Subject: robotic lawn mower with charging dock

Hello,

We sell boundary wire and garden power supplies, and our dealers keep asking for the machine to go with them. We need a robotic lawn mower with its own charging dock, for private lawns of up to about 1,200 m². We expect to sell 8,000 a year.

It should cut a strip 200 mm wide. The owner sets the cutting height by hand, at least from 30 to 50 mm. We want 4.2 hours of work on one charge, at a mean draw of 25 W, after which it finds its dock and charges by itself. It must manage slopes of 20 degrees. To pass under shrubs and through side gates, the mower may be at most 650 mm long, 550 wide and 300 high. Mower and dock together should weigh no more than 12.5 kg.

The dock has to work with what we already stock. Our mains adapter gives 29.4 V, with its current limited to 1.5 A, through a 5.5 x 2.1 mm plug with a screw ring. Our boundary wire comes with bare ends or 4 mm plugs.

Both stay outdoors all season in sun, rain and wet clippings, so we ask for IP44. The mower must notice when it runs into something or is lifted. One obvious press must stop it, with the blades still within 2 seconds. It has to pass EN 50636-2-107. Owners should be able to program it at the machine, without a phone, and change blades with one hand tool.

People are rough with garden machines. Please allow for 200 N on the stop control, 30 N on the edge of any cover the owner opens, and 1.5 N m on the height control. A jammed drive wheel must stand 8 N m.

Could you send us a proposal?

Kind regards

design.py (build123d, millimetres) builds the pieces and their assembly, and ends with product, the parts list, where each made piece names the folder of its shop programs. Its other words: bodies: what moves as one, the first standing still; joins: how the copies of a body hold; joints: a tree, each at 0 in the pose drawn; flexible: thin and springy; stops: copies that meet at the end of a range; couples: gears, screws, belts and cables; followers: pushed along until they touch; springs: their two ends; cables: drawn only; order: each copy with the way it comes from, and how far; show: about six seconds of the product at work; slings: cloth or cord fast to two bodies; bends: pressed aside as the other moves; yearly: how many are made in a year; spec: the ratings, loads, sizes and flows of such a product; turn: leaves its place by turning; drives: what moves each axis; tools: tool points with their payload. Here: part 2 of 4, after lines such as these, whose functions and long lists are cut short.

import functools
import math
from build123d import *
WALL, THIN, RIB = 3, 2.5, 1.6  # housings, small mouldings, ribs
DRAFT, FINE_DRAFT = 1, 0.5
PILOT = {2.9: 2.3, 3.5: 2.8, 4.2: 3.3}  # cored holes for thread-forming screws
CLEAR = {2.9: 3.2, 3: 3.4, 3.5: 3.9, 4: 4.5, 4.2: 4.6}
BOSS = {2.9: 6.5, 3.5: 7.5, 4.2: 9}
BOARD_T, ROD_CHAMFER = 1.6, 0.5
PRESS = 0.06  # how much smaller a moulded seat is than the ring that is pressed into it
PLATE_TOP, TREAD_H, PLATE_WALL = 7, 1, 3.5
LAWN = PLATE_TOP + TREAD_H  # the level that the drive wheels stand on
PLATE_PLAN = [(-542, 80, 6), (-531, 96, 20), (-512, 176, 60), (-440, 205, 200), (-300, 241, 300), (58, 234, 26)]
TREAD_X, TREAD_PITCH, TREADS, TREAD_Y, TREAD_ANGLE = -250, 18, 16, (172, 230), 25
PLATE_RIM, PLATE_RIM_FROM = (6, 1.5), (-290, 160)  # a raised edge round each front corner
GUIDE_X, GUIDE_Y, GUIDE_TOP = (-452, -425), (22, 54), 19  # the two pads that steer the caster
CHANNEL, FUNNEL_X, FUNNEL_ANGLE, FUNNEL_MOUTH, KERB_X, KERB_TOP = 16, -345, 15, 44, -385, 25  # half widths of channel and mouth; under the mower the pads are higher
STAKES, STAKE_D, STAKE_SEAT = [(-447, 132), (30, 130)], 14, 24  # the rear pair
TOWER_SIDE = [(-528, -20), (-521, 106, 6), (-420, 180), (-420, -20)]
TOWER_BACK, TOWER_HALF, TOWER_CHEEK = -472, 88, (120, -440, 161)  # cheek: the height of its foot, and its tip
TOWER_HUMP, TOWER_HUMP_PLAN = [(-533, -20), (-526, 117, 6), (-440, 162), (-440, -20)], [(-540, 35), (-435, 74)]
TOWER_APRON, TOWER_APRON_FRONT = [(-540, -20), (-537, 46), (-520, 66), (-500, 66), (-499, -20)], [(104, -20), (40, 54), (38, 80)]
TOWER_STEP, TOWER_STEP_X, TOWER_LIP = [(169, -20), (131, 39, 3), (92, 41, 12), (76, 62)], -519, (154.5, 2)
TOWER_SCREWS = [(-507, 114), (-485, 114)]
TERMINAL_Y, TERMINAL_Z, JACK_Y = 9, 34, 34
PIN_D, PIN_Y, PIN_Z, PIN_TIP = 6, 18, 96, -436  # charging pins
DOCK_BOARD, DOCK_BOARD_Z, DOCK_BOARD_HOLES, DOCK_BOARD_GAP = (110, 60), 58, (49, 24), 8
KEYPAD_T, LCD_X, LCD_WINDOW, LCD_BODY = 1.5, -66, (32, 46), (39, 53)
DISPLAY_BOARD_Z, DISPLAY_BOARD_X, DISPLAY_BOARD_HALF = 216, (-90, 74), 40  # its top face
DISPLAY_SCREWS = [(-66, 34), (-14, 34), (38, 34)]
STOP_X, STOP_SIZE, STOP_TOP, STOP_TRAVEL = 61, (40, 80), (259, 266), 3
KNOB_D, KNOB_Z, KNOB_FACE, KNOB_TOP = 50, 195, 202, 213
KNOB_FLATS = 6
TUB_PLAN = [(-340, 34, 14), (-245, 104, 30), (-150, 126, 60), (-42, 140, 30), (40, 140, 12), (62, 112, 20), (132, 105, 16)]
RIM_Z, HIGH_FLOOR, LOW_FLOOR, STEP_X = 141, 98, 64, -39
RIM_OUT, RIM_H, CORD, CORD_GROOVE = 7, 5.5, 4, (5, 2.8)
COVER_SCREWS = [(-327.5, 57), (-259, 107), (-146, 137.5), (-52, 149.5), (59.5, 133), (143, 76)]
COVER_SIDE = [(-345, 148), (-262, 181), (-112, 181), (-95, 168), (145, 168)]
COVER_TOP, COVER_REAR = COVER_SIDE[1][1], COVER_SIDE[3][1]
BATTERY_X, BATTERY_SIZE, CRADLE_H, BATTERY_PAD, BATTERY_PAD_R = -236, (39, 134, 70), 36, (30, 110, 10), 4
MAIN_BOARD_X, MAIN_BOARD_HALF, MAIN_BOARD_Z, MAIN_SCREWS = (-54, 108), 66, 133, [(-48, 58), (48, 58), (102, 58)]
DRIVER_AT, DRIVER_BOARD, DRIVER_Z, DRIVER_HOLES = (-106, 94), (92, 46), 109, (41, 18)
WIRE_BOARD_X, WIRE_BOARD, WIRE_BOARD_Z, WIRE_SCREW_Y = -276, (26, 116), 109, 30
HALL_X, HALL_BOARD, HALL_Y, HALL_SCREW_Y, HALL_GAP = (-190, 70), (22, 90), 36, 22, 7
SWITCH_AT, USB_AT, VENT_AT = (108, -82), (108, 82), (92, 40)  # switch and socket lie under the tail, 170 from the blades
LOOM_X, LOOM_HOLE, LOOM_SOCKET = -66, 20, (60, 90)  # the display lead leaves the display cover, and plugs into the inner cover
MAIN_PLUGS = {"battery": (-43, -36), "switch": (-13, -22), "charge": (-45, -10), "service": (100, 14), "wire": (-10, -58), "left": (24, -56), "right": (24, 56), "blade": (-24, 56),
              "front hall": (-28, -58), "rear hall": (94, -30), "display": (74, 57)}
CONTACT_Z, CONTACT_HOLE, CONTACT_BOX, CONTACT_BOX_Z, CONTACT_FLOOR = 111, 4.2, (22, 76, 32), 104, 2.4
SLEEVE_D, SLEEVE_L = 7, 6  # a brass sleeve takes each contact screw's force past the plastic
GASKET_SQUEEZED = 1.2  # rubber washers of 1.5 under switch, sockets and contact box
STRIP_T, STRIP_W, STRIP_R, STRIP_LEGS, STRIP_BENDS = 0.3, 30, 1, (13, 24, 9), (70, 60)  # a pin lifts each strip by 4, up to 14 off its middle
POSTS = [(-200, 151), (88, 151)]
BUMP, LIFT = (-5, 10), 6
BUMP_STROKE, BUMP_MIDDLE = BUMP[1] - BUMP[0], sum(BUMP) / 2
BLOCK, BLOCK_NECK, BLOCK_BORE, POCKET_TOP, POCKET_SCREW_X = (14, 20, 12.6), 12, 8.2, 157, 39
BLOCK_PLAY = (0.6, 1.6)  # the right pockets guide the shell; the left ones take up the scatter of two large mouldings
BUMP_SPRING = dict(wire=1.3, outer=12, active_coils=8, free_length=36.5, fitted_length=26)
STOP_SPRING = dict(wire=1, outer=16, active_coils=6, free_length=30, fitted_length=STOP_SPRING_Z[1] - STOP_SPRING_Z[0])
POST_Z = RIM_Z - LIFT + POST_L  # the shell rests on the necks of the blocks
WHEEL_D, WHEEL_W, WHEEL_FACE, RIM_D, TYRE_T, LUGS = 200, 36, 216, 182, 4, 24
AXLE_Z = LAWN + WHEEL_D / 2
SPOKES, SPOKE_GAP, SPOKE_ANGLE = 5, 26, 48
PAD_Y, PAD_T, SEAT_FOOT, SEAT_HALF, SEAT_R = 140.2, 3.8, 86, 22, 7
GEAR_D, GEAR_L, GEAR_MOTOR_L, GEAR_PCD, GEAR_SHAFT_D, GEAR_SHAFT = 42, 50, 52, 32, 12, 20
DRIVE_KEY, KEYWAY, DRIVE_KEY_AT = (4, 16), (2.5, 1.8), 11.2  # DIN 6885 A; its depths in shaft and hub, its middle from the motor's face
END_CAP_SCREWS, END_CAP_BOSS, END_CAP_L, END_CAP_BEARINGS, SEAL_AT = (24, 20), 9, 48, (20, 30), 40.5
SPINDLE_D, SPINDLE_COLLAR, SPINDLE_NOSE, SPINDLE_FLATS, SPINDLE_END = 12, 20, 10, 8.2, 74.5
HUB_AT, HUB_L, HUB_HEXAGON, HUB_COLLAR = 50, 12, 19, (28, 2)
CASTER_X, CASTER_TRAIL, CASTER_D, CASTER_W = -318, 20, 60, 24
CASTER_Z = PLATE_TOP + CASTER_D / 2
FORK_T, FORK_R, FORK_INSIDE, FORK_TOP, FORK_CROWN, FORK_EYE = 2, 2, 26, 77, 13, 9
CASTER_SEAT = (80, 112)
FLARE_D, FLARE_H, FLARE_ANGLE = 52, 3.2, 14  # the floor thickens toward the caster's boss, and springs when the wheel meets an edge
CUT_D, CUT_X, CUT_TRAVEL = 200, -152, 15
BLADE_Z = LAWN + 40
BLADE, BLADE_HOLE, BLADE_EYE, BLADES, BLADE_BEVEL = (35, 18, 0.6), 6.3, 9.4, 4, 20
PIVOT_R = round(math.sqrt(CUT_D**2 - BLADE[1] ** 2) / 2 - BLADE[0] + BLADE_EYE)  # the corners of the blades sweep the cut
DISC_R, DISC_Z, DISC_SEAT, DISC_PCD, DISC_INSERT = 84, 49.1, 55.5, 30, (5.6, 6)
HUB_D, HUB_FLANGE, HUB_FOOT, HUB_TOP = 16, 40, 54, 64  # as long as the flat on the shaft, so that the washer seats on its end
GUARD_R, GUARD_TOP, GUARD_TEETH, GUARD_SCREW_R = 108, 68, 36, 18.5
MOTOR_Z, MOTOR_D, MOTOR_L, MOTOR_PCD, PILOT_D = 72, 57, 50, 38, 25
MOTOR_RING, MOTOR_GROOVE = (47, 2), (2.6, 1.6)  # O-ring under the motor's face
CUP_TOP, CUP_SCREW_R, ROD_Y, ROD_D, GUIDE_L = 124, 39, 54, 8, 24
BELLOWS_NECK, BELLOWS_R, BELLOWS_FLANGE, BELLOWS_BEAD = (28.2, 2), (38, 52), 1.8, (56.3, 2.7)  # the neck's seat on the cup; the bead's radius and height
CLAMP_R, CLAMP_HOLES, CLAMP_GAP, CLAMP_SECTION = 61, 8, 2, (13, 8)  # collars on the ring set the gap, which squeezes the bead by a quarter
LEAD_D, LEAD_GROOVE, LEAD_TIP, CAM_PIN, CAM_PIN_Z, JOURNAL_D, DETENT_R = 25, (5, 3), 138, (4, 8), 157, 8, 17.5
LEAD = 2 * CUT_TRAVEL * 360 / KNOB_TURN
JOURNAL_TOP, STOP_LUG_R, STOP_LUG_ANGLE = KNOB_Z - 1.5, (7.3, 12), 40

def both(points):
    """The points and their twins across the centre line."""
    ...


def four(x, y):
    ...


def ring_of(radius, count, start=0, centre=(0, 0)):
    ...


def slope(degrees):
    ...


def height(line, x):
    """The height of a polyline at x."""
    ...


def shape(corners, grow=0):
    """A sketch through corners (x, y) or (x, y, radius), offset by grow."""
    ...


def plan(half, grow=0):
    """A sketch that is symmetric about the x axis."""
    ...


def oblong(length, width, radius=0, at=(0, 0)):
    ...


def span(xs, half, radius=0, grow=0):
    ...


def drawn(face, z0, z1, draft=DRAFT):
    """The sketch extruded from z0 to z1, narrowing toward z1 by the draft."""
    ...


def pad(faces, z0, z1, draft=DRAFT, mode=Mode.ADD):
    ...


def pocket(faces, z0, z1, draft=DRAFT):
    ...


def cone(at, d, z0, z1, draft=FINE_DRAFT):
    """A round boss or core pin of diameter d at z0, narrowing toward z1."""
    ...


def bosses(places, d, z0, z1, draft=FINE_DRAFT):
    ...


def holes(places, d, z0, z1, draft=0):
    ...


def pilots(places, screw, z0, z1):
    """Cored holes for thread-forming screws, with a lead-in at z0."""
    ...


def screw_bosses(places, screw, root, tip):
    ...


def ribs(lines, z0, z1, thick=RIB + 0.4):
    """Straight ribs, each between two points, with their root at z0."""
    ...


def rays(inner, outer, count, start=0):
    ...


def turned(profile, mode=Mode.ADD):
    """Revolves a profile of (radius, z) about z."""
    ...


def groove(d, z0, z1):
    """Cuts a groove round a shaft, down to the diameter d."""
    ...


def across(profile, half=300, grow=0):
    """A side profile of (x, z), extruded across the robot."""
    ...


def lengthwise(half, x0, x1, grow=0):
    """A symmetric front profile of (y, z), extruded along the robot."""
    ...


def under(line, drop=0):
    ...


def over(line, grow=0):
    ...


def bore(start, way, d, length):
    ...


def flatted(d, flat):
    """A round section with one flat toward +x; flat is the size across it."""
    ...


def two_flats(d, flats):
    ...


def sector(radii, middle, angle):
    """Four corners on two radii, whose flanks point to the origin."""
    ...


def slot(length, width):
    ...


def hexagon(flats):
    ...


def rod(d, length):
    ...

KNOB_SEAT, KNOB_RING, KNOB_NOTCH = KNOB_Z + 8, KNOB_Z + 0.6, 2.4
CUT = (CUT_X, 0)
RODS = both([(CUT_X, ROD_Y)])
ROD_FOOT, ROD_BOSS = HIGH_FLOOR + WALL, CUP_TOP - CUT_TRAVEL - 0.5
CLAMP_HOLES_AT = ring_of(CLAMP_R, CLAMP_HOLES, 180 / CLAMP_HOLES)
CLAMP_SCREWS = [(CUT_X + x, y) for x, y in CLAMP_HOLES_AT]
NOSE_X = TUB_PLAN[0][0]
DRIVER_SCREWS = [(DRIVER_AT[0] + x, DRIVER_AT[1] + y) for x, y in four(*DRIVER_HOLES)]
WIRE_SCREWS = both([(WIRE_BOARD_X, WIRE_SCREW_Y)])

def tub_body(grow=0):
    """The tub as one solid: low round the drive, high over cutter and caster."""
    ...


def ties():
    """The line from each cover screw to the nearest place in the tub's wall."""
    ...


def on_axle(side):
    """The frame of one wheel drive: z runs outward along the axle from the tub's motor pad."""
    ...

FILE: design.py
@functools.cache
def make_tub(machined=True):
    floor, low = HIGH_FLOOR + WALL, LOW_FLOOR + WALL
    with BuildPart() as tub:
        add(tub_body())
        pad(plan(TUB_PLAN, RIM_OUT), RIM_Z, RIM_Z - RIM_H)  # rim
        bosses(both(COVER_SCREWS), BOSS[4.2] + 0.3, RIM_Z, RIM_Z - 16)
        bosses(both(COVER_SCREWS), 13, RIM_Z, RIM_Z - RIM_H)  # an ear and a web tie each boss to rim and wall
        ribs(ties(), RIM_Z, RIM_Z - RIM_H, 12.8)
        ribs(ties(), RIM_Z, RIM_Z - 15, THIN)
        for side in (1, -1):  # motor pads, each with a spigot and four bosses for the end cap
            add(on_axle(side) * drawn(oblong(72, 56), 0, -3, 0) & across([(-33.3, AXLE_Z - 28, 4), (33.3, AXLE_Z - 28, 4), (34, RIM_Z), (-34, RIM_Z)]))
            add(on_axle(side) * cone((0, 0), 44, -1, 3, 0))
            add([on_axle(side) * cone(p, BOSS[4.2] + 0.2, -1, END_CAP_BOSS) for p in four(*END_CAP_SCREWS)])
        add(Pos(NOSE_X + 1, 0, CONTACT_Z + 1) * Box(2, 52, 20, mode=Mode.PRIVATE))  # pad of the contact box
        add(tub_body(-WALL), mode=Mode.SUBTRACT)
        inner = PAD_Y - PAD_T
        pad([oblong(2 * SEAT_HALF + 10, 2.4, at=(0, side * (inner + 0.55))) for side in (1, -1)], low - 1, AXLE_Z + 26, FINE_DRAFT)
        if machined:  # the motor seats are milled square to the axle
            pocket([oblong(2 * (SEAT_HALF + SEAT_R), 2 * SEAT_R, SEAT_R - 0.01, (0, side * (inner - SEAT_R))) for side in (1, -1)], SEAT_FOOT, RIM_Z, 0)
        a, b = (size / 2 + 0.5 for size in BATTERY_SIZE[:2])
        pad(oblong(2 * (a + THIN), 2 * (b + THIN), 3 + THIN, (BATTERY_X, 0)), floor - 1, floor + CRADLE_H, FINE_DRAFT)  # the battery's cradle
        pad(oblong(2 * a, 2 * b, 3, (BATTERY_X, 0)), floor, floor + CRADLE_H, -FINE_DRAFT, Mode.SUBTRACT)
        ribs([((BATTERY_X, side * (b + 1)), (BATTERY_X, side * 103)) for side in (1, -1)], floor - 1, floor + 14)
        ribs([((STEP_X + 2, y), (TUB_PLAN[-1][0] - 2, y)) for y in (-40, 40)] + [((x, -y), (x, y)) for x, y in ((34, 137), (74, 108))], low - 1, low + 6)
        ribs([((BATTERY_X + a + 1, 0), (CUT_X - 46, 0))], floor - 1, floor + 5)
        ribs([((CUT_X + 46, 0), (STEP_X - 4, 0))], floor - 1, floor + 6)
        add(cone((CASTER_X, 0), FLARE_D, floor, floor + FLARE_H, 90 - FLARE_ANGLE) & tub_body(-WALL / 2))  # flare of the caster's boss
        for mouth in CASTER_SEAT:
            bosses([(CASTER_X, 0)], 28.2, HIGH_FLOOR + 1, mouth)
        bosses(RODS, ROD_D + 5.5, floor - 1, ROD_BOSS)
        bosses(CLAMP_SCREWS, BOSS[3.5] + 0.3, floor - 1, floor + 10)
        pedestals = [p for p in both(MAIN_SCREWS) if p[0] > STEP_X]
        bosses(pedestals, 15, low - 1, floor, DRAFT)
        screw_bosses(both(MAIN_SCREWS), 2.9, floor - 1, MAIN_BOARD_Z)
        holes(pedestals, 10, LOW_FLOOR, HIGH_FLOOR, DRAFT)  # cored from below
        holes(both(MAIN_SCREWS), 3.4, HIGH_FLOOR, MAIN_BOARD_Z - 25, DRAFT)
        screw_bosses(DRIVER_SCREWS, 2.9, floor - 1, DRIVER_Z)
        screw_bosses(WIRE_SCREWS, 2.9, floor - 1, WIRE_BOARD_Z)
        add(drawn(plan(TUB_PLAN, CORD_GROOVE[0] - 0.5), RIM_Z, RIM_Z - CORD_GROOVE[1], 0) - drawn(plan(TUB_PLAN, -0.5), RIM_Z, RIM_Z - CORD_GROOVE[1], 0), mode=Mode.SUBTRACT)
        pilots(both(COVER_SCREWS), 4.2, RIM_Z, RIM_Z - 14.2)
        pilots(CLAMP_SCREWS, 3.5, HIGH_FLOOR, floor + 8.5)
        holes(RODS, ROD_D + 0.3, ROD_BOSS, ROD_FOOT, FINE_DRAFT)
        holes(RODS, ROD_D + 1, ROD_BOSS, ROD_BOSS - 0.6, 45)
        holes([CUT], 2 * BELLOWS_R[0] - 2, floor + 1, HIGH_FLOOR - 1)
        holes([(CASTER_X, 0)], 20.2, CASTER_SEAT[0], CASTER_SEAT[1], 0.6)
        for mouth, way in zip(CASTER_SEAT, (1, -1)):  # seats of two 608 bearings
            holes([(CASTER_X, 0)], 22 - PRESS, mouth, mouth + way * 7)
            holes([(CASTER_X, 0)], 23, mouth, mouth + way * 0.6, 45)
        holes([SWITCH_AT], 20.2, low + 1, LOW_FLOOR - 1)
        holes([USB_AT], 16.2, low + 1, LOW_FLOOR - 1)
        for side in (1, -1):
            add(on_axle(side) * cone((0, 0), 40, 0, 4, 0), mode=Mode.SUBTRACT)
            add(on_axle(side) * cone((0, 0), PILOT_D + 0.1, 1, -6, 0), mode=Mode.SUBTRACT)
            add([on_axle(side) * cone(p, CLEAR[4], 1, -6, 0) for p in ring_of(GEAR_PCD / 2, 4, 45)], mode=Mode.SUBTRACT)
            add([on_axle(side) * cone(p, PILOT[4.2] + 0.1, END_CAP_BOSS, -1) for p in four(*END_CAP_SCREWS)], mode=Mode.SUBTRACT)
            add(bore((NOSE_X - 1, side * PIN_Y, CONTACT_Z), (1, 0, 0), SLEEVE_D + 0.1, 6), mode=Mode.SUBTRACT)
    return tub.part


def cord_seal():
    with BuildPart() as seal:
        pad(plan(TUB_PLAN, CORD), RIM_Z - CORD_GROOVE[1], RIM_Z - CORD_GROOVE[1] + CORD, 0)
        pocket(plan(TUB_PLAN), RIM_Z - CORD_GROOVE[1], RIM_Z + CORD, 0)
    return seal.part


def cover_body(grow=0):
    side = [(COVER_SIDE[0][0], 100), *[(*p, 12) if 0 < k < 4 else p for k, p in enumerate(COVER_SIDE)], (COVER_SIDE[-1][0], 100)]
    return drawn(plan(TUB_PLAN, grow - 0.5), RIM_Z, 190, 3) & across(side, grow=grow)


HALL_SCREWS = [(x, side * HALL_SCREW_Y) for x in HALL_X for side in (1, -1)]
POCKET_SCREWS = [(x + k * POCKET_SCREW_X, y) for x, y in both(POSTS) for k in (-1, 1)]
POCKET_FLOOR = RIM_Z + WALL
SPRING_END = BLOCK[0] / 2 + BUMP_SPRING["fitted_length"]
ROD_TOP = COVER_TOP - WALL
COVER_FINS = [(-290, 66), (-100, 127), (112, 101)]
DETENT_AT, DETENT_SEAT, DETENT_D = (CUT_X, DETENT_R), KNOB_Z - 0.8, 8


@functools.cache
def make_inner_cover():
    with BuildPart() as cover:
        add(cover_body())
        pad(plan(TUB_PLAN, RIM_OUT), RIM_Z, POCKET_FLOOR, 0)  # flange
        bosses(both(COVER_SCREWS), 13, RIM_Z, POCKET_FLOOR, 0)
        for x, y in both(POSTS):  # outriggers with the pockets of the centring blocks
            inner = math.copysign(96, y)
            reach, outer = POCKET_SCREW_X + 6, y + math.copysign(BLOCK[1] / 2 + 4, y)
            pad(shape([(x - reach, inner), (x - reach, outer, 8), (x + reach, outer, 8), (x + reach, inner)]), RIM_Z, POCKET_FLOOR, 0)
            pad([oblong(2 * SPRING_END + 5, BUMP_SPRING["outer"] + 5.6, 2, (x, y)), oblong(BLOCK[0] + BUMP_STROKE + 6, BLOCK[1] + 5.7, 2, (x + BUMP_MIDDLE, y))], POCKET_FLOOR, POCKET_TOP, FINE_DRAFT)
            ribs([((x + k, y - math.copysign(7, y)), (x + k, inner)) for k in (-20, 0, 20)], POCKET_FLOOR, POCKET_TOP - 2)
        bosses(POCKET_SCREWS, BOSS[2.9] + 1.2, POCKET_FLOOR, POCKET_TOP)
        bosses([CUT], JOURNAL_D + 6.5, COVER_TOP, JOURNAL_TOP)  # bearing of the height screw
        pad(Pos(CUT) * sector(STOP_LUG_R, 0, STOP_LUG_ANGLE), KNOB_FACE - 2.7, COVER_TOP, -FINE_DRAFT)  # the knob's stop
        bosses([DETENT_AT], DETENT_D + 4.4, COVER_TOP, DETENT_SEAT)
        add(cover_body(-WALL), mode=Mode.SUBTRACT)
        room = cover_body(-1.5) + drawn(plan(TUB_PLAN, -WALL - 0.3), RIM_Z, RIM_Z - 3, 8)
        add([drawn(oblong(THIN, 12, at=p), COVER_TOP, RIM_Z - 3, FINE_DRAFT) & room for p in both(COVER_FINS)])  # fins centre it in the tub
        bosses(RODS, ROD_D + 5.5, ROD_TOP + 1, ROD_TOP - 12)
        holes(RODS, ROD_D + 0.36, ROD_TOP - 12, ROD_TOP, FINE_DRAFT)
        holes(RODS, ROD_D + 2, ROD_TOP - 12, ROD_TOP - 10.9, 45)
        for x, y in HALL_SCREWS:
            top = height(COVER_SIDE, x) - WALL
            bosses([(x, y)], BOSS[2.9] + 0.2, top + 1, top - HALL_GAP)
            pilots([(x, y)], 2.9, top - HALL_GAP, top + 1.6)
        ribs([((x, -y), (x, y)) for x, y in ((-60, 134), (0, 136), (105, 103))], COVER_REAR - WALL + 0.5, COVER_REAR - WALL - 6)
        for x, y in both(POSTS):
            pocket([oblong(2 * SPRING_END + 0.2, BUMP_SPRING["outer"] + 0.8, at=(x, y))], POCKET_TOP, POCKET_FLOOR, FINE_DRAFT)
            pad([oblong(BLOCK[0] + BUMP_STROKE, BLOCK[1] + BLOCK_PLAY[y < 0], at=(x + BUMP_MIDDLE, y))], POCKET_FLOOR, POCKET_TOP, -FINE_DRAFT, Mode.SUBTRACT)
            pocket(oblong(BUMP_STROKE + 9.4, BLOCK_BORE + 0.2 + BLOCK_PLAY[y < 0], 4.3, (x + BUMP_MIDDLE, y)), POCKET_FLOOR, RIM_Z, 0)
        pilots(POCKET_SCREWS, 2.9, POCKET_TOP, POCKET_FLOOR - 1)
        holes(both(COVER_SCREWS), CLEAR[4.2], RIM_Z, POCKET_FLOOR)
        for mouth in (ROD_TOP, JOURNAL_TOP):
            holes([CUT], JOURNAL_D + 0.22, mouth, JOURNAL_RING_Z + 1, FINE_DRAFT)
        holes([CUT], JOURNAL_D + 1.4, ROD_TOP, ROD_TOP + 1.2, 30)
        holes([DETENT_AT], DETENT_D - PRESS, DETENT_SEAT, DETENT_SEAT - 8.2)
        holes([DETENT_AT], DETENT_D - 1, ROD_TOP, DETENT_SEAT - 10.7, DRAFT)
        holes([VENT_AT], 6, COVER_REAR + 1, COVER_REAR - 4)  # the chassis breathes, and the buzzer sounds, through a membrane
        holes([LOOM_SOCKET], 16.2, COVER_REAR + 1, COVER_REAR - 4)  # M12 panel socket
    return cover.part


NECK_TOP, BLOCK_WAIST = POST_Z - POCKET_FLOOR, 7


def make_centring_block():
    with BuildPart() as block:
        pad(oblong(*BLOCK[:2], 1), 0, BLOCK[2], FINE_DRAFT)
        pad(oblong(BLOCK[0] - 0.6, BLOCK_NECK, 2), BLOCK[2], NECK_TOP, FINE_DRAFT)
        pocket([oblong(BLOCK[0] - 5, 2, 0.8, p) for p in both([(0, BLOCK[1] / 2 - 2.9)])], 0, BLOCK[2] - THIN, FINE_DRAFT)
        mouth = BLOCK_BORE / 2 + 0.3  # a waisted bore lets the post lean 2 degrees when one end of the shell is lifted
        turned([(0, 0), (mouth + 0.4, 0), (mouth, 0.4), (BLOCK_BORE / 2, BLOCK_WAIST), (mouth, NECK_TOP), (0, NECK_TOP)], Mode.SUBTRACT)
    return block.part


def make_pressure_plate():
    with BuildPart() as plate:
        with BuildSketch():
            RectangleRounded(2 * POCKET_SCREW_X + 9, BLOCK[1] + 5, 6)
            RectangleRounded(BLOCK[0] + 2 * BUMP[1], BLOCK_NECK + BLOCK_PLAY[1], 1.5, mode=Mode.SUBTRACT)  # the same either way round
            with Locations((-POCKET_SCREW_X, 0), (POCKET_SCREW_X, 0)):
                Circle(CLEAR[2.9] / 2, mode=Mode.SUBTRACT)
        extrude(amount=THIN)
    return plate.part


def coil(wire, outer, fitted_length, **_):
    with BuildPart() as spring:
        turned([(outer / 2 - wire, 0), (outer / 2, 0), (outer / 2, fitted_length), (outer / 2 - wire, fitted_length)])
    return spring.part


def make_bump_spring():
    return coil(**BUMP_SPRING)


def make_stop_spring():
    return coil(**STOP_SPRING)


def make_battery_pad():  # holds the battery down in its cradle; squeezed from 10 to 7
    with BuildPart() as foam:
        pad(oblong(*BATTERY_PAD[:2], BATTERY_PAD_R), 0, BATTERY_PAD[2], 0)
    return foam.part


def make_contact_box():  # z points forward from the tub's nose, y up
    depth, width, tall = CONTACT_BOX
    with BuildPart() as box:
        pad(oblong(width, tall, 4), depth, 0)
        pocket(oblong(width - 4, tall - 4, 2), depth, CONTACT_FLOOR)  # its upper wall keeps the strips from turning
        screws = [(side * PIN_Y, CONTACT_Z - CONTACT_BOX_Z) for side in (1, -1)]
        holes(screws, SLEEVE_D + 0.1, 0, CONTACT_FLOOR)
        holes(screws, SLEEVE_D + 5.8, 0, GASKET_SQUEEZED)  # a rubber washer seals each sleeve to the tub
        ribs([((0, -tall / 2 + 1.5), (0, tall / 2 - 1.5))], CONTACT_FLOOR, depth - 8)  # keeps the two poles apart
    return box.part


def make_contact_strip():  # x down from its screw, z forward; the crest rides on the dock's pin
    (foot, leg, tip), (first, second) = STRIP_LEGS, STRIP_BENDS
    middle = STRIP_R + STRIP_T / 2
    with BuildPart() as strip:
        with BuildSketch(Plane.XZ.offset(-STRIP_W / 2)):
            with BuildLine():
                a = Line((-foot / 2, STRIP_T / 2), (foot / 2, STRIP_T / 2))
                b = JernArc(a @ 1, a % 1, middle, first)
                c = Line(b @ 1, b @ 1 + (b % 1) * leg)
                d = JernArc(c @ 1, c % 1, middle, second)
                Line(d @ 1, d @ 1 + (d % 1) * tip)
            trace(line_width=STRIP_T)
        extrude(amount=STRIP_W)
        holes([(0, 0)], CONTACT_HOLE, 0, STRIP_T)
    return strip.part


# ---------------------------------------------------------------- wheels; z runs outward along the axle from the motor pad

WHEEL_OUT = WHEEL_FACE - PAD_Y
WHEEL_IN = WHEEL_OUT - WHEEL_W
FLANGE_T, SEAT_D = 4, 28 - PRESS


def make_end_cap(machined=True):  # it is loose on the tub's spigot: the motor's shaft centres it before its screws are tightened
    (first, second), top = END_CAP_BEARINGS, END_CAP_BOSS + FLANGE_T
    with BuildPart() as cap:
        pad(oblong(2 * END_CAP_SCREWS[0] + 13, 54, 6), END_CAP_BOSS, top)
        turned([(0, 0), (25.9, 0), (26.1, END_CAP_BOSS), (18.3, END_CAP_BOSS), (17.9, END_CAP_L), (0, END_CAP_L)])
        rib = across([(16, top - 1), (26, top - 1), (18.2, 38), (16, 38)], 2) & drawn(oblong(14, THIN, at=(21, 0)), top - 2, 40, FINE_DRAFT)
        with PolarLocations(0, 4):
            add(rib)
        bores = [(24.6, 0), (24.6, 1.6), (22.3, 1.6), (22.3, 3.2), (22.2, END_CAP_BOSS), (15, END_CAP_BOSS), (14.6, first - 0.5), (13.7, first), (13.6, first + 8), (12.7, first + 8),
                 (12.6, second), (13.6, second), (13.7, second + 7), (14.5, SEAL_AT), (14.85, SEAL_AT), (14.97, END_CAP_L - 0.8), (15.4, END_CAP_L)]
        turned([(0, 0), *bores, (0, END_CAP_L)], Mode.SUBTRACT)  # O-ring, the tub's spigot, two 6001 bearings and the lip seal
        if machined:
            holes([(0, 0)], SEAT_D, first + 8, END_CAP_BOSS)
            holes([(0, 0)], SEAT_D, second, SEAL_AT)
        holes(four(*END_CAP_SCREWS), CLEAR[4.2], END_CAP_BOSS, top)
    return cap.part


CLIP_AT = END_CAP_BEARINGS[1] + 8
COUPLING_DEPTH = GEAR_SHAFT - PAD_T
SPINDLE_THREAD = HUB_AT + HUB_L - 0.5
SPINDLE_PROFILE = [(SPINDLE_COLLAR / 2 - 0.5, 0.5), (SPINDLE_COLLAR / 2, 1), (SPINDLE_COLLAR / 2, END_CAP_BEARINGS[0] - 1.5), (SPINDLE_D / 2 + 2, END_CAP_BEARINGS[0]), (SPINDLE_D / 2, END_CAP_BEARINGS[0]),
                   (SPINDLE_D / 2, HUB_AT - 1), (SPINDLE_D / 2 - 0.25, HUB_AT), (SPINDLE_NOSE / 2, HUB_AT), (SPINDLE_NOSE / 2, SPINDLE_THREAD - 0.5), (SPINDLE_NOSE / 2 - 0.5, SPINDLE_THREAD),
                   (4, SPINDLE_THREAD), (4, SPINDLE_END - 0.8), (3.2, SPINDLE_END)]
SPINDLE_BORE, DRILL_POINT, CLIP_GROOVE, SPINDLE_RELIEF = COUPLING_DEPTH + 1, 3.5, (11.5, 1.1), (6.2, 2)
KEYWAY_TOP, KEYWAY_END, CHIP_HOLE = GEAR_SHAFT_D / 2 + KEYWAY[1], COUPLING_DEPTH - 0.5, 4.5


def make_spindle():  # its bearings place it; the keyed shaft slides in its bore
    with BuildPart() as spindle:
        turned([(0, 0.5), *SPINDLE_PROFILE, (0, SPINDLE_END)])
        groove(CLIP_GROOVE[0], CLIP_AT, CLIP_AT + CLIP_GROOVE[1])  # DIN 471 groove
        groove(SPINDLE_RELIEF[0], SPINDLE_THREAD, SPINDLE_THREAD + SPINDLE_RELIEF[1])  # relief of the M8 thread
        turned([(0, 0), (GEAR_SHAFT_D / 2 + 0.8, 0), (GEAR_SHAFT_D / 2, 0.8), (GEAR_SHAFT_D / 2, SPINDLE_BORE), (0, SPINDLE_BORE + DRILL_POINT)], Mode.SUBTRACT)
        pocket(oblong(KEYWAY_TOP, DRIVE_KEY[0], at=(KEYWAY_TOP / 2, 0)), 0, KEYWAY_END, 0)  # DIN 6885 keyway
        add(bore((0, 0, KEYWAY_END), (1, 0, 0), CHIP_HOLE, SPINDLE_COLLAR), mode=Mode.SUBTRACT)  # the broach runs out here
        pocket([oblong(4, 14, at=(side * (SPINDLE_FLATS / 2 + 2), 0)) for side in (1, -1)], HUB_AT, SPINDLE_THREAD, 0)
    return spindle.part


HUB_PLAY = 0.08


def make_wheel_hub():  # the nut clamps it, steel on steel, against the spindle's shoulder
    with BuildPart() as hub:
        bosses([(0, 0)], HUB_COLLAR[0], 0, HUB_COLLAR[1], 0)
        pad(hexagon(HUB_HEXAGON), HUB_COLLAR[1], HUB_L, 0)
        pocket(two_flats(SPINDLE_NOSE + HUB_PLAY, SPINDLE_FLATS + HUB_PLAY), 0, HUB_L, 0)
    return hub.part


WEB_Z, NUT_SEAT, CAP_BORE = WHEEL_OUT - 9, HUB_AT + HUB_L, 30
TYRE_MIDDLE = WHEEL_OUT - WHEEL_W / 2


def spoke_windows():
    """One of the five windows, each between two pairs of spokes."""
    half, turn = SPOKE_GAP / 2 + 5.5, math.radians(180 / SPOKES)
    apex, outer = half / math.sin(turn), RIM_D / 2 - 11
    reach = (outer - apex) / 1.08
    side = (apex + reach * math.cos(turn), reach * math.sin(turn))
    return shape([(apex, 0, 4), (side[0], -side[1], 4), (outer, 0, 30), (*side, 4)])


@functools.cache
def make_wheel():
    radius = RIM_D / 2
    with BuildPart() as wheel:
        turned([(radius - 2.8, WHEEL_IN), (radius, WHEEL_IN), (radius + 0.2, TYRE_MIDDLE), (radius, WHEEL_OUT), (radius - 2.8, WHEEL_OUT), (radius - 3.2, WEB_Z + WALL), (0, WEB_Z + WALL),
                (0, NUT_SEAT - WALL), (CAP_BORE / 2 + 2.6, NUT_SEAT - WALL), (CAP_BORE / 2 + 2.8, WEB_Z), (radius - 3.2, WEB_Z)])
        with PolarLocations(0, SPOKES, 180 / SPOKES):
            add(drawn(spoke_windows(), WEB_Z, WEB_Z + WALL, 0), mode=Mode.SUBTRACT)
        bars = [oblong(radius - 13, 4.4, at=(radius / 2 + 3.5, side * SPOKE_GAP / 2)) for side in (1, -1)]
        with PolarLocations(0, SPOKES):
            add([drawn(bar, WEB_Z + WALL, WHEEL_OUT - 1, 4) for bar in bars])  # twin spokes
            add(drawn(oblong(radius - 14, THIN, at=(radius / 2 + 5, 0)), WEB_Z, HUB_AT + 3, FINE_DRAFT))  # rib behind each pair
        bosses([(0, 0)], HUB_COLLAR[0] - 0.5, NUT_SEAT - WALL, HUB_AT + HUB_COLLAR[1])
        bosses([(0, 0)], CAP_BORE + 6, WEB_Z + WALL, WHEEL_OUT - 1)
        holes([(0, 0)], CAP_BORE, WHEEL_OUT, WEB_Z)
        holes([(0, 0)], CAP_BORE - 0.6, WEB_Z, NUT_SEAT, DRAFT)
        pocket(hexagon(HUB_HEXAGON - PRESS), HUB_AT, NUT_SEAT, 0)
        pocket(hexagon(HUB_HEXAGON + 1), HUB_AT + HUB_COLLAR[1], HUB_AT + HUB_COLLAR[1] + 0.6, 45)
    return wheel.part


@functools.cache
def make_tyre():
    radius, middle, tip = RIM_D / 2, TYRE_MIDDLE, WHEEL_D / 2
    with BuildPart() as tyre:
        turned([(radius, WHEEL_IN), (radius + TYRE_T - 0.4, WHEEL_IN), (radius + TYRE_T, middle), (radius + TYRE_T - 0.4, WHEEL_OUT), (radius, WHEEL_OUT), (radius + 0.2, middle)])
        lug = shape([(radius + 1, -5.5), (tip - 0.03, -2.4), (tip, 0), (tip - 0.03, 2.4), (radius + 1, 5.5)])
        for end, start in ((WHEEL_IN, 0), (WHEEL_OUT, 180 / LUGS)):  # two staggered rows of lugs
            with PolarLocations(0, LUGS, start):
                add(drawn(lug, middle, end, FINE_DRAFT))
    return tyre.part


def make_hub_cap():  # soft, with two barbed rings that stand 0.35 into the wheel
    radius, top = CAP_BORE / 2, WHEEL_OUT - 1
    plug, barb = radius + PRESS / 2, radius + 0.35
    with BuildPart() as cap:
        turned([(0, top + 3.5), (radius - 3, top + 3.2), (radius + 2.5, top + 1.2), (radius + 2.5, top), (plug, top), (plug, top - 2), (barb, top - 2.3),
                (plug, top - 3.7), (barb, top - 4), (radius - 0.6, top - 6.5), (radius - 1.8, top - 6.5), (radius - 2, top + 0.6), (0, top + 1.5)])
    return cap.part


# ---------------------------------------------------------------- caster; the origin lies on the floor under its stem

STEM_TOP, STEM_FOOT = CASTER_SEAT[1] + 2.5, FORK_TOP - FORK_T - 8.5
FORK_LEG = [(-FORK_CROWN, FORK_TOP - 10, 4), (CASTER_TRAIL - 6, CASTER_Z - FORK_EYE, 6), (CASTER_TRAIL + FORK_EYE + 2, CASTER_Z - FORK_EYE, 7), (FORK_CROWN, FORK_TOP - 10, 4)]
FORK_HOLES = (6.2, 6.1)  # for the stem and the axle


def make_caster_fork():
    outer, bend = FORK_INSIDE / 2 + FORK_T, FORK_R + FORK_T
    with BuildPart() as fork:
        add(lengthwise([(outer, FORK_TOP - bend - 1), (outer, FORK_TOP, bend - 0.001)], -FORK_CROWN, FORK_CROWN))
        add(lengthwise([(outer - FORK_T, FORK_TOP - bend - 2), (outer - FORK_T, FORK_TOP - FORK_T, FORK_R)], -FORK_CROWN, FORK_CROWN), mode=Mode.SUBTRACT)
        top = FORK_TOP - bend
        side = [(-FORK_CROWN, top), *FORK_LEG, (FORK_CROWN, top)]
        add([Pos(0, y, 0) * across(side, FORK_T / 2) for y in (outer - FORK_T / 2, FORK_T / 2 - outer)])
        holes([(0, 0)], FORK_HOLES[0], FORK_TOP, FORK_TOP - FORK_T)
        add(bore((CASTER_TRAIL, -30, CASTER_Z), (0, 1, 0), FORK_HOLES[1], 60), mode=Mode.SUBTRACT)
    return fork.part


STEM_GROOVE, STEM_RELIEF = (6, 0.8), (4.6, 1.5)
STEM_PROFILE = [(2.4, STEM_FOOT), (3, STEM_FOOT + 0.6), (3, FORK_TOP), (6, FORK_TOP), (6, CASTER_SEAT[0]), (4, CASTER_SEAT[0]), (4, STEM_TOP - 0.5), (3.5, STEM_TOP)]


def make_caster_stem():
    with BuildPart() as stem:
        turned([(0, STEM_FOOT), *STEM_PROFILE, (0, STEM_TOP)])
        groove(STEM_GROOVE[0], CASTER_SEAT[1], CASTER_SEAT[1] + STEM_GROOVE[1])  # DIN 6799 groove
        groove(STEM_RELIEF[0], FORK_TOP - STEM_RELIEF[1], FORK_TOP)  # relief of the M6 thread
    return stem.part


def make_caster_wheel():
    radius, half, hub = CASTER_D / 2, CASTER_W / 2, FORK_INSIDE / 2 - 0.3
    with BuildPart() as wheel:
        side = [(3.17, hub - 0.4), (3.5, hub), (6, hub), (6.2, 1.5), (radius - 3.2, 1.5), (radius - 3, half), (radius - 1.2, half), (radius - 0.3, half - 2)]
        turned([(3.05, 0), *side, (radius, 0), *[(r, -z) for r, z in side[::-1]]])
        for way in (1, -1):
            ribs(rays(5.5, radius - 2, 6), way, way * (half - 2))
    return wheel.part


# ---------------------------------------------------------------- cutter; the origin lies on the floor under the spindle

PIVOTS = ring_of(PIVOT_R, BLADES, 45)
MOTOR_SCREWS = ring_of(MOTOR_PCD / 2, 4, 45)
CUP_SCREWS = ring_of(CUP_SCREW_R, 4, 45)

GUARD_SCREWS = ring_of(GUARD_SCREW_R, 4)
CAP_TOP, LEAD_SLOT = CUP_TOP + WALL, (24, 10)  # where the motor's leads rise, and the width of their slot
DISC_TOP = DISC_Z + WALL


def make_motor_cup():
    inner = MOTOR_D / 2 + 0.8
    with BuildPart() as cup:
        neck, step = BELLOWS_NECK[0], GUARD_TOP + BELLOWS_NECK[1]
        turned([(PILOT_D / 2 + 0.05, GUARD_TOP), (neck, GUARD_TOP), (neck, step), (inner + THIN, step), (inner + THIN + 0.9, CUP_TOP - THIN), (CUP_SCREW_R + 5, CUP_TOP - THIN),
                (CUP_SCREW_R + 5, CUP_TOP), (inner + 0.9, CUP_TOP), (inner, MOTOR_Z), (PILOT_D / 2 + 0.05, MOTOR_Z)])
        bosses(GUARD_SCREWS, BOSS[2.9], GUARD_TOP, GUARD_TOP - THIN)  # they place the guard, and take its screws' force
        holes(GUARD_SCREWS, PILOT[2.9], GUARD_TOP - THIN, MOTOR_Z)
        revolve(Plane.XZ * oblong(*MOTOR_GROOVE, at=(sum(MOTOR_RING) / 2, MOTOR_Z - MOTOR_GROOVE[1] / 2)), Axis.Z, mode=Mode.SUBTRACT)
        holes(MOTOR_SCREWS, CLEAR[4], GUARD_TOP, MOTOR_Z)
        holes(CUP_SCREWS, CLEAR[2.9], CUP_TOP - THIN, CUP_TOP)
    return cup.part


GUIDE_BORE, CAM_PIN_HOLE, CAM_PIN_TIP = 8.2, 3.9, LEAD_D / 2 - LEAD_GROOVE[1] + 0.4
TURRET_D, TURRET_TOP = 35.4, CAM_PIN_Z + 5


def make_carrier_cap(machined=True):
    guides = both([(0, ROD_Y)])
    with BuildPart() as cap:
        bosses([(0, 0)], 2 * CUP_SCREW_R + 10, CUP_TOP, CAP_TOP, 0)
        pad(oblong(20, 2 * ROD_Y + 16, 8), CUP_TOP, CAP_TOP, 0)
        bosses([(0, 0)], TURRET_D, CAP_TOP, TURRET_TOP)
        bosses(guides, ROD_D + 6, CAP_TOP, CUP_TOP + GUIDE_L)
        bosses(CUP_SCREWS, BOSS[2.9] + 0.2, CAP_TOP, CAP_TOP + 8)
        ribs([((0, side * (TURRET_D / 2 - 2)), (0, side * (ROD_Y - 5.5))) for side in (1, -1)], CAP_TOP, CUP_TOP + GUIDE_L - 4, THIN)
        holes([(0, 0)], LEAD_D + 1.4, CUP_TOP, TURRET_TOP, FINE_DRAFT)
        if machined:
            add(bore((-TURRET_D, 0, CAM_PIN_Z), (1, 0, 0), CAM_PIN_HOLE, 2 * TURRET_D), mode=Mode.SUBTRACT)
            holes(guides, GUIDE_BORE, CUP_TOP, CUP_TOP + GUIDE_L)
        else:
            holes(guides, GUIDE_BORE - 0.2, CUP_TOP, CUP_TOP + GUIDE_L, FINE_DRAFT)
        holes(guides, ROD_D + 1.4, CUP_TOP, CUP_TOP + 0.7, 45)
        pilots(CUP_SCREWS, 2.9, CUP_TOP, CAP_TOP + 8)
        pocket(Pos(LEAD_SLOT[0] + 15, 0) * slot(30 + LEAD_SLOT[1], LEAD_SLOT[1]), CUP_TOP, CAP_TOP, 0)  # open to the rim, so that no plug has to pass it
    return cap.part


LEAD_TOP, JOURNAL_RING_Z, LEAD_SEAL, JOURNAL_GROOVE, KNOB_THREAD = ROD_TOP - 0.2, ROD_TOP + 6, (5.7, 2), (6, 0.8), 8
LEAD_PROFILE = [(LEAD_D / 2, LEAD_TIP), (LEAD_D / 2, LEAD_TOP - 0.5), (LEAD_D / 2 - 0.5, LEAD_TOP), (JOURNAL_D / 2, LEAD_TOP), (JOURNAL_D / 2, KNOB_SEAT - 0.5), (JOURNAL_D / 2 - 0.5, KNOB_SEAT)]


def make_height_screw():
    width, depth = LEAD_GROOVE
    with BuildPart(mode=Mode.PRIVATE) as half_turn:
        with BuildSketch(Plane.XZ):
            with Locations((LEAD_D / 2, 0)):
                Rectangle(2 * depth, width)
        sweep(path=Edge.make_helix(LEAD, LEAD / 2, LEAD_D / 2), is_frenet=True)
    with BuildPart() as screw:
        turned([(0, LEAD_TIP), *LEAD_PROFILE, (0, KNOB_SEAT)])
        for start in (0, 180):
            for k in range(-2, 2):
                add(Pos(0, 0, CAM_PIN_Z + k * LEAD / 2) * Rot(0, 0, start + 180 * k) * half_turn.part, mode=Mode.SUBTRACT)
        groove(LEAD_SEAL[0], JOURNAL_RING_Z, JOURNAL_RING_Z + LEAD_SEAL[1])  # O-ring groove
        groove(JOURNAL_GROOVE[0], JOURNAL_TOP, JOURNAL_TOP + JOURNAL_GROOVE[1])  # DIN 6799 groove: the cutter hangs on this clip
        pocket([oblong(4, 10, at=(side * (KNOB_FLATS / 2 + 2), 0)) for side in (1, -1)], KNOB_Z, KNOB_SEAT, 0)
        floor = KNOB_SEAT - KNOB_THREAD
        turned([(0, KNOB_SEAT), (1.5, KNOB_SEAT), (1.5, floor), (1.25, floor), (1.25, floor - 2), (0, floor - 2.75)], Mode.SUBTRACT)  # M3
    return screw.part


ROD_L = 76.5


def make_guide_rod():
    return rod(ROD_D, ROD_L)


BELLOWS_FOOT = HIGH_FLOOR - CLAMP_GAP  # the underside of its flange


def bellows_line():
    inner, outer = BELLOWS_R
    low, high = GUARD_TOP + 0.5, BELLOWS_FOOT + 0.5
    return [(BELLOWS_NECK[0], low), *[((inner, outer)[k % 2], low + (high - low) * k / 5) for k in range(6)], (CLAMP_R + CLAMP_SECTION[0] / 2, high)]


def make_bellows():
    line = bellows_line()
    (neck, neck_h), (bead, bead_h), flange = BELLOWS_NECK, BELLOWS_BEAD, BELLOWS_FOOT + BELLOWS_FLANGE
    with BuildPart() as bellows:
        ends = (0, 1, len(line) - 2, len(line) - 1)
        lower = [(r, z - 0.5) if k in ends else (r + 1.3, z) for k, (r, z) in enumerate(line)]
        upper = [(r, z + 0.5) if k in ends else (r - 1.3, z) for k, (r, z) in enumerate(line)]
        lower[1], upper[-2] = (line[1][0] + 0.2, line[1][1] - 0.5), (line[-2][0] - 0.2, line[-2][1] + 0.5)
        turned([*lower, *upper[::-1]])
        turned([(neck - 0.3, GUARD_TOP), (neck + 2.2, GUARD_TOP), (neck + 2, GUARD_TOP + neck_h + 0.3, 1), (neck - 0.3, GUARD_TOP + neck_h + 0.3, 1)])  # this ring is stretched onto the cup
        turned([(bead - 2.5, BELLOWS_FOOT), (line[-1][0], BELLOWS_FOOT), (line[-1][0], flange), (bead + 1.2, flange), (bead + 0.7, BELLOWS_FOOT + bead_h, 0.6), (bead - 0.7, BELLOWS_FOOT + bead_h, 0.6), (bead - 1.2, flange), (bead - 2.5, flange)])
        holes(CLAMP_HOLES_AT, 6.6, BELLOWS_FOOT, HIGH_FLOOR + 1)
    return bellows.part


def make_clamp_ring():  # a channel, which bows by 0.05 between its screws
    width, depth = CLAMP_SECTION
    inner, outer, web, foot = CLAMP_R - width / 2, CLAMP_R + width / 2, BELLOWS_FOOT - THIN, BELLOWS_FOOT - depth
    with BuildPart() as ring:
        turned([(inner, BELLOWS_FOOT), (inner + 0.15, foot), (inner + 1.9, foot), (inner + 2, web), (outer - 2, web), (outer - 1.9, foot), (outer - 0.15, foot), (outer, BELLOWS_FOOT)])
        bosses(CLAMP_HOLES_AT, 6.5, BELLOWS_FOOT, HIGH_FLOOR)
        holes(CLAMP_HOLES_AT, CLEAR[3.5], web, HIGH_FLOOR)
    return ring.part


def comb_gaps():
    """A comb round the guard lets the grass in."""
    gap = drawn(oblong(10, 9, at=(GUARD_R - 1, 0)), BLADE_Z - 5, BLADE_Z + 6, 8)
    return [Rot(0, 0, 360 * (k + 0.5) / GUARD_TEETH) * gap for k in range(GUARD_TEETH)]


def make_guard():
    foot, under_side = BLADE_Z - 5, GUARD_TOP - THIN
    with BuildPart() as guard:
        turned([(12, under_side), (12, GUARD_TOP), (GUARD_R - 10, GUARD_TOP), (GUARD_R - 0.5, GUARD_TOP - 7), (GUARD_R, foot), (GUARD_R - THIN, foot), (GUARD_R - THIN - 0.5, GUARD_TOP - 8.3), (GUARD_R - 11, under_side)])
        add(comb_gaps(), mode=Mode.SUBTRACT)
        ribs(rays(27, GUARD_R - 8, 8, 22.5), under_side + 0.5, under_side - 3)
        holes(MOTOR_SCREWS, 9, under_side, GUARD_TOP)  # clears the heads of the motor's screws
        holes(GUARD_SCREWS, BOSS[2.9] + 0.2, under_side, GUARD_TOP)
    return guard.part


def make_disc():
    seat = DISC_SEAT - WALL
    with BuildPart() as disc:
        turned([(HUB_D / 2 + 0.05, seat), (20.5, seat), (29, DISC_Z), (DISC_R, DISC_Z), (DISC_R - 0.1, DISC_TOP + 3), (DISC_R - 2, DISC_TOP + 3), (DISC_R - 2.1, DISC_TOP), (29.5, DISC_TOP), (21, DISC_SEAT), (HUB_D / 2 + 0.05, DISC_SEAT)])
        bosses(PIVOTS, 12, DISC_TOP, DISC_Z + DISC_INSERT[1], DRAFT)
        holes(PIVOTS, DISC_INSERT[0], DISC_Z, DISC_Z + DISC_INSERT[1])  # flanged M4 inserts, which the blade screws pull into the disc
        holes(ring_of(DISC_PCD / 2, 4), CLEAR[4], seat, DISC_SEAT)
    return disc.part


HUB_BORE = (8.04, 7.04)
HUB_PROFILE = [(HUB_D / 2 - 0.4, HUB_FOOT), (HUB_D / 2, HUB_FOOT + 0.4), (HUB_D / 2, DISC_SEAT), (HUB_FLANGE / 2, DISC_SEAT), (HUB_FLANGE / 2, DISC_SEAT + 5), (HUB_D / 2, DISC_SEAT + 5), (HUB_D / 2, HUB_TOP - 0.4), (HUB_D / 2 - 0.4, HUB_TOP)]


def make_disc_hub():
    with BuildPart() as hub:
        turned([(0, HUB_FOOT), *HUB_PROFILE, (0, HUB_TOP)])
        pocket(flatted(*HUB_BORE), HUB_FOOT, HUB_TOP, 0)
        holes(ring_of(DISC_PCD / 2, 4), 4, DISC_SEAT, DISC_SEAT + 5)  # M4
    return hub.part


def make_blade():  # the origin is its pivot; both long edges are ground
    length, width, thick = BLADE
    run = thick / slope(BLADE_BEVEL)
    with BuildPart() as blade:
        add(lengthwise([(width / 2, 0), (width / 2 - run, thick)], -BLADE_EYE, length - BLADE_EYE))
        holes([(0, 0)], BLADE_HOLE, 0, thick)
    return blade.part


BLADE_SCREW = [(0, -2.8), (4.6, -2.8), (5, -2.4), (5, -0.3), (3, -0.3), (3, DISC_Z - BLADE_Z), (1.77, DISC_Z - BLADE_Z), (1.77, 2), (2, 2), (2, 10.1), (1.6, 10.5), (0, 10.5)]
BLADE_SOCKET = (3, 1.8)


def make_blade_screw():  # M4 with a shoulder, on which the blade swings free
    with BuildPart() as screw:
        turned(BLADE_SCREW)
        pocket(hexagon(BLADE_SOCKET[0]), BLADE_SCREW[0][1], BLADE_SCREW[0][1] + BLADE_SOCKET[1], 0)
    return screw.part


# ---------------------------------------------------------------- dock

FUNNEL_END = FUNNEL_X + (FUNNEL_MOUTH - CHANNEL) / slope(FUNNEL_ANGLE)
PANEL_X, PANEL_T = TOWER_BACK - WALL, 2.8
PANEL_RIBS = (PANEL_X + THIN / 2, PANEL_X - PANEL_T - THIN / 2)


def guide_pads(grow=0):
    """Two pads with the caster's channel between them, which opens toward the lawn in a long funnel."""
    (front, notch), (inner, outer) = GUIDE_X, GUIDE_Y
    corners = [(front, inner), (notch, inner), (notch + 4, CHANNEL), (FUNNEL_X, CHANNEL, 60), (FUNNEL_END, FUNNEL_MOUTH), (FUNNEL_END, outer), (front, outer)]
    top = under([(front - 10, GUIDE_TOP), (KERB_X - 10, GUIDE_TOP), (KERB_X, KERB_TOP), (FUNNEL_END + 10, KERB_TOP)], -grow)
    return [drawn(shape([(c[0], side * c[1], *c[2:]) for c in corners], grow + 0.3), 0, KERB_TOP + 1, 2) & top for side in (1, -1)]


@functools.cache
def make_dock_plate():
    under_side = PLATE_TOP - PLATE_WALL
    stakes = both(STAKES)
    with BuildPart() as plate:
        pad(plan(PLATE_PLAN), 0, PLATE_TOP, 12)
        add(guide_pads())
        edge, top = -PLATE_TOP * slope(12), PLATE_TOP + PLATE_RIM[1]
        rim = drawn(plan(PLATE_PLAN, edge - 0.3), PLATE_TOP, top, 12) - drawn(plan(PLATE_PLAN, edge - PLATE_RIM[0]), PLATE_TOP, top, 0)
        add([rim & drawn(oblong(300, 100, at=(x - 150, y + math.copysign(50, y))), PLATE_TOP, top, 12) for x, y in both([PLATE_RIM_FROM])])
        with BuildPart(mode=Mode.PRIVATE) as hollow:  # ribbed underside
            pad(plan(PLATE_PLAN, -3.5), 0, under_side, 12)
            pocket([oblong(THIN, 600, at=(x, 0)) for x in range(-470, 50, 40)] + [oblong(800, THIN, at=(-240, y)) for y in (-198, -160, -90, 0, 90, 160, 198)], under_side, 0, DRAFT)
            holes(stakes, STAKE_SEAT + 6, under_side, 0, DRAFT)
            holes(both(TOWER_SCREWS), 14, under_side, 0, DRAFT)
            add(guide_pads(-WALL))
        add(hollow.part, mode=Mode.SUBTRACT)
        run = (TREAD_Y[1] - TREAD_Y[0]) / math.cos(math.radians(TREAD_ANGLE))
        treads = [Pos(TREAD_X + k * TREAD_PITCH, side * sum(TREAD_Y) / 2) * Rot(0, 0, -side * TREAD_ANGLE) * oblong(3, run, 1.4) for k in range(-1, TREADS) for side in (1, -1)]
        pad(treads, PLATE_TOP, LAWN, 10)
        ribs([((x, -70), (x, 70)) for x in PANEL_RIBS], PLATE_TOP, PLATE_TOP + 3, THIN - 0.2)  # hold the foot of the tower's panel
        holes(stakes, STAKE_SEAT, PLATE_TOP, WALL, 10)
        holes(stakes, STAKE_D, WALL, 0)
        holes(both(TOWER_SCREWS), 9, 0, under_side + 0.3, DRAFT)
        holes(both(TOWER_SCREWS), CLEAR[4.2], under_side, PLATE_TOP)
    return plate.part


def tower_front(grow=0):
    return lengthwise([(TOWER_HALF + 1, -20), (TOWER_HALF - 3, 200)], -600, -380, grow)


def tower_body(grow=0):
    """The tower as one solid: a hood with a hump, the apron in front, and a step on each side."""
    foot = PLATE_TOP + grow
    hood = across(TOWER_SIDE, grow=grow) & tower_front(grow)
    hump = across(TOWER_HUMP, grow=grow) & drawn(plan(TOWER_HUMP_PLAN, grow), -10, 180, 4)
    apron = across(TOWER_APRON, grow=grow) & lengthwise(TOWER_APRON_FRONT, -560, -490, grow)
    steps = lengthwise(TOWER_STEP, -560, -440, grow) & across([(TOWER_STEP_X - 1, -20), (TOWER_STEP_X + 1, 80), (TOWER_BACK - 2.2, 80), (TOWER_BACK - 0.6, -20)], grow=grow)
    return (hood + hump + apron + steps) & over([(-600, foot), (-300, foot)])


def forward(x, z=0):
    """A frame whose z points toward the nose, with y up."""
    return Plane((x, 0, z), x_dir=(0, -1, 0), z_dir=(-1, 0, 0)).location


TOWER_OPENING = [(TOWER_BACK - 0.4, -20), (TOWER_BACK + 1, TOWER_CHEEK[0]), TOWER_CHEEK[1:]]
APRON_LINE = [(z, x) for x, z in TOWER_APRON[:2]]
TERMINAL_X, APRON_LEAN = height(APRON_LINE, TERMINAL_Z), math.degrees(math.atan(height(APRON_LINE, 1) - height(APRON_LINE, 0)))
TOWER_HOLES = [(TERMINAL_Y, CLEAR[4]), (-TERMINAL_Y, CLEAR[4]), (JACK_Y, 8.5)]


@functools.cache
def make_tower():
    screws = both(TOWER_SCREWS)
    with BuildPart() as room:
        add(tower_body(-WALL))
        add([cone(p, BOSS[4.2] + 0.8, 55, PLATE_TOP) for p in screws], mode=Mode.SUBTRACT)
        pocket([oblong(THIN, 12, at=p) for p in both([(x, TOWER_HALF - 5) for x in PANEL_RIBS])], 145, 112, FINE_DRAFT)  # the panel slides up between these ribs
    with BuildPart() as tower:
        add(tower_body())
        pad(span((TOWER_STEP_X + 0.2, TOWER_BACK - 1.4), TOWER_LIP[0]), PLATE_TOP, PLATE_TOP + TOWER_LIP[1], 5)  # a lip at the foot of each step
        add(room.part, mode=Mode.SUBTRACT)
        add(across([*TOWER_OPENING, (TOWER_CHEEK[1], 200), (-370, 200), (-370, -20)], TOWER_HALF + 2), mode=Mode.SUBTRACT)
        add([bore((TERMINAL_X - 1, y, TERMINAL_Z), (1, 0, 0), d, 5) for y, d in TOWER_HOLES], mode=Mode.SUBTRACT)
        pilots(screws, 4.2, PLATE_TOP, PLATE_TOP + 31)
    return tower.part


DOCK_BOARD_SCREWS = [(x, DOCK_BOARD_Z + y) for x, y in four(*DOCK_BOARD_HOLES)]


def make_tower_panel():  # z points into the tower, y up
    with BuildPart() as panel:
        pad(shape([(-TOWER_HALF + 2.9, PLATE_TOP), (TOWER_HALF - 2.9, PLATE_TOP), (TOWER_HALF - 5.5, 145), (5.5 - TOWER_HALF, 145)]), 0, PANEL_T, 0)
        add(PANEL.inverse() * tower_body(-WALL - 0.2), mode=Mode.INTERSECT)  # its top follows hood and hump
        screw_bosses(DOCK_BOARD_SCREWS, 2.9, 1.5, WALL + DOCK_BOARD_GAP)
        ribs([((-70, y), (70, y)) for y in (20, PIN_Z - 12, PIN_Z + 12)], 2, 8)
        holes([(-PIN_Y, PIN_Z), (PIN_Y, PIN_Z)], 5.2, 0, WALL)
    return panel.part


PIN_L, PIN_STUD = PIN_TIP - PANEL_X, 15
PIN_PROFILE = [(2, -PIN_STUD), (2.5, 0.5 - PIN_STUD), (2.5, -1.5), (2.24, -1.5), (2.24, 0), (5, 0), (5, 3), (PIN_D / 2, 3), (PIN_D / 2, PIN_L - 4), (1.5, PIN_L)]


def make_charging_pin():  # M5 stud
    with BuildPart() as pin:
        turned([(0, -PIN_STUD), *PIN_PROFILE, (0, PIN_L)])
    return pin.part


# ---------------------------------------------------------------- circuit boards, bare


def centred(points, centre):
    return [(x - centre[0], y - centre[1]) for x, y in points]


MAIN_AT, DISPLAY_AT = (sum(MAIN_BOARD_X) / 2, 0), (sum(DISPLAY_BOARD_X) / 2, 0)
BOARDS = {  # length, width and screw holes
    "main": (MAIN_BOARD_X[1] - MAIN_BOARD_X[0], 2 * MAIN_BOARD_HALF, centred(both(MAIN_SCREWS), MAIN_AT)),
    "driver": (*DRIVER_BOARD, four(*DRIVER_HOLES)),
    "wire": (*WIRE_BOARD, both([(0, WIRE_SCREW_Y)])),
    "hall": (*HALL_BOARD, both([(0, HALL_SCREW_Y)])),
    "display": (DISPLAY_BOARD_X[1] - DISPLAY_BOARD_X[0], 2 * DISPLAY_BOARD_HALF, centred(both(DISPLAY_SCREWS), DISPLAY_AT)),
    "dock": (*DOCK_BOARD, four(*DOCK_BOARD_HOLES)),
}
SWITCH_X, SWITCH_PINS, SWITCH_PIN_HOLE = STOP_X + 1.5, (-5.08, 0, 5.08), 1.4
PLUG_PEGS, PEG_HOLE = {"battery": [(2.3, -8), (2.3, 8)], "switch": [(-6.2, -2.3), (6.2, -2.3)]}, 3  # of the two Mega-Fit headers
LCD_PIN_X, LCD_PINS, LCD_PIN_HOLE = LCD_BODY[0] / 2 - 3, [2.54 * (k - 1.5) for k in range(4)], 1  # they are soldered from under the board


def bare_board(name, pins=()):
    length, width, screws = BOARDS[name]
    with BuildPart() as board:
        with BuildSketch():
            Rectangle(length, width)
            with Locations(*screws):
                Circle(CLEAR[2.9] / 2, mode=Mode.SUBTRACT)
            for x, y, d in pins:
                with Locations((x, y)):
                    Circle(d / 2, mode=Mode.SUBTRACT)
        extrude(amount=BOARD_T)
    return board.part


def make_main_board():
    pegs = [(MAIN_PLUGS[name][0] + x, MAIN_PLUGS[name][1] + y) for name, places in PLUG_PEGS.items() for x, y in places]
    return bare_board("main", [(*peg, PEG_HOLE) for peg in centred(pegs, MAIN_AT)])


def make_blade_board():
    return bare_board("driver")


def make_wire_board():
    return bare_board("wire")


def make_hall_board():
    return bare_board("hall")


def make_display_board():
    pins = [(SWITCH_X + x, 0, SWITCH_PIN_HOLE) for x in SWITCH_PINS] + [(LCD_X + LCD_PIN_X, y, LCD_PIN_HOLE) for y in LCD_PINS]
    return bare_board("display", [(x - DISPLAY_AT[0], y, d) for x, y, d in pins])


def make_dock_board():
    return bare_board("dock")


# ---------------------------------------------------------------- bought parts


def lathe_part(profile):
    with BuildPart() as part:
        turned(profile)
    return part.part


def tube(inside, outside, length, z=0):
    return lathe_part([(inside / 2, z), (outside / 2, z), (outside / 2, z + length), (inside / 2, z + length)])


PAN_HEADS = {2.9: (5.5, 2.4), 3: (5.6, 2.4), 3.5: (6.6, 2.9), 4: (8, 3.1), 4.2: (8, 3.5)}


def pan_screw(d, length):
    """ISO 7045, or ISO 7049 where it forms its own thread."""
    (head, high), tip = PAN_HEADS[d], (0.8 * d, 0.1 * d) if d in PILOT else (0.12 * d, 0.38 * d)
    with BuildPart() as screw:
        turned([(0, -length), (tip[1], -length), (d / 2, tip[0] - length), (d / 2, 0), (head / 2, 0), (head / 2, 0.55 * high), (0.33 * head, high), (0, high)])
        pocket([oblong(0.55 * head, 0.2 * d), oblong(0.2 * d, 0.55 * head)], high, 0.4 * high, 0)
    return screw.part


def socket_screw(d, length, head, high, key, shoulder=None):
    """ISO 4762, or ISO 7379 with a shoulder (diameter, length) above the thread."""
    neck = [(d / 2, -shoulder[1]), (shoulder[0] / 2, -shoulder[1]), (shoulder[0] / 2, 0)] if shoulder else [(d / 2, 0)]
    with BuildPart() as screw:
        turned([(0, -length), (d / 2 - 0.45, -length), (d / 2, 0.45 - length), *neck, (head / 2, 0), (head / 2, high - 0.4), (head / 2 - 0.4, high), (0, high)])
        pocket(hexagon(key), high, 0.45 * high, 0)
    return screw.part


def strike_screw():
    """ISO 7050, 4.2 x 13; the origin lies on its flat head."""
    with BuildPart() as screw:
        turned([(0, -13), (0.4, -13), (2.1, -9.6), (2.1, -2.3), (4.05, -0.35), (4.05, 0), (0, 0)])
        pocket([oblong(4, 0.8), oblong(0.8, 4)], 0, -1.8, 0)
    return screw.part


INSERT_MOUTH = 1.8  # plain, and clear of the run-out of the screw's thread


def flanged_insert(d, outside, length):
    return lathe_part([(d / 2 + 0.1, 0), (outside / 2, 0), (outside / 2, length), (d, length), (d, length + 0.8), (d / 2, length + 0.8), (d / 2, INSERT_MOUTH), (d / 2 + 0.1, INSERT_MOUTH)])


def parallel_key():
    with BuildPart() as key:
        pad(slot(DRIVE_KEY[1], DRIVE_KEY[0]), 0, DRIVE_KEY[0], 0)
    return key.part
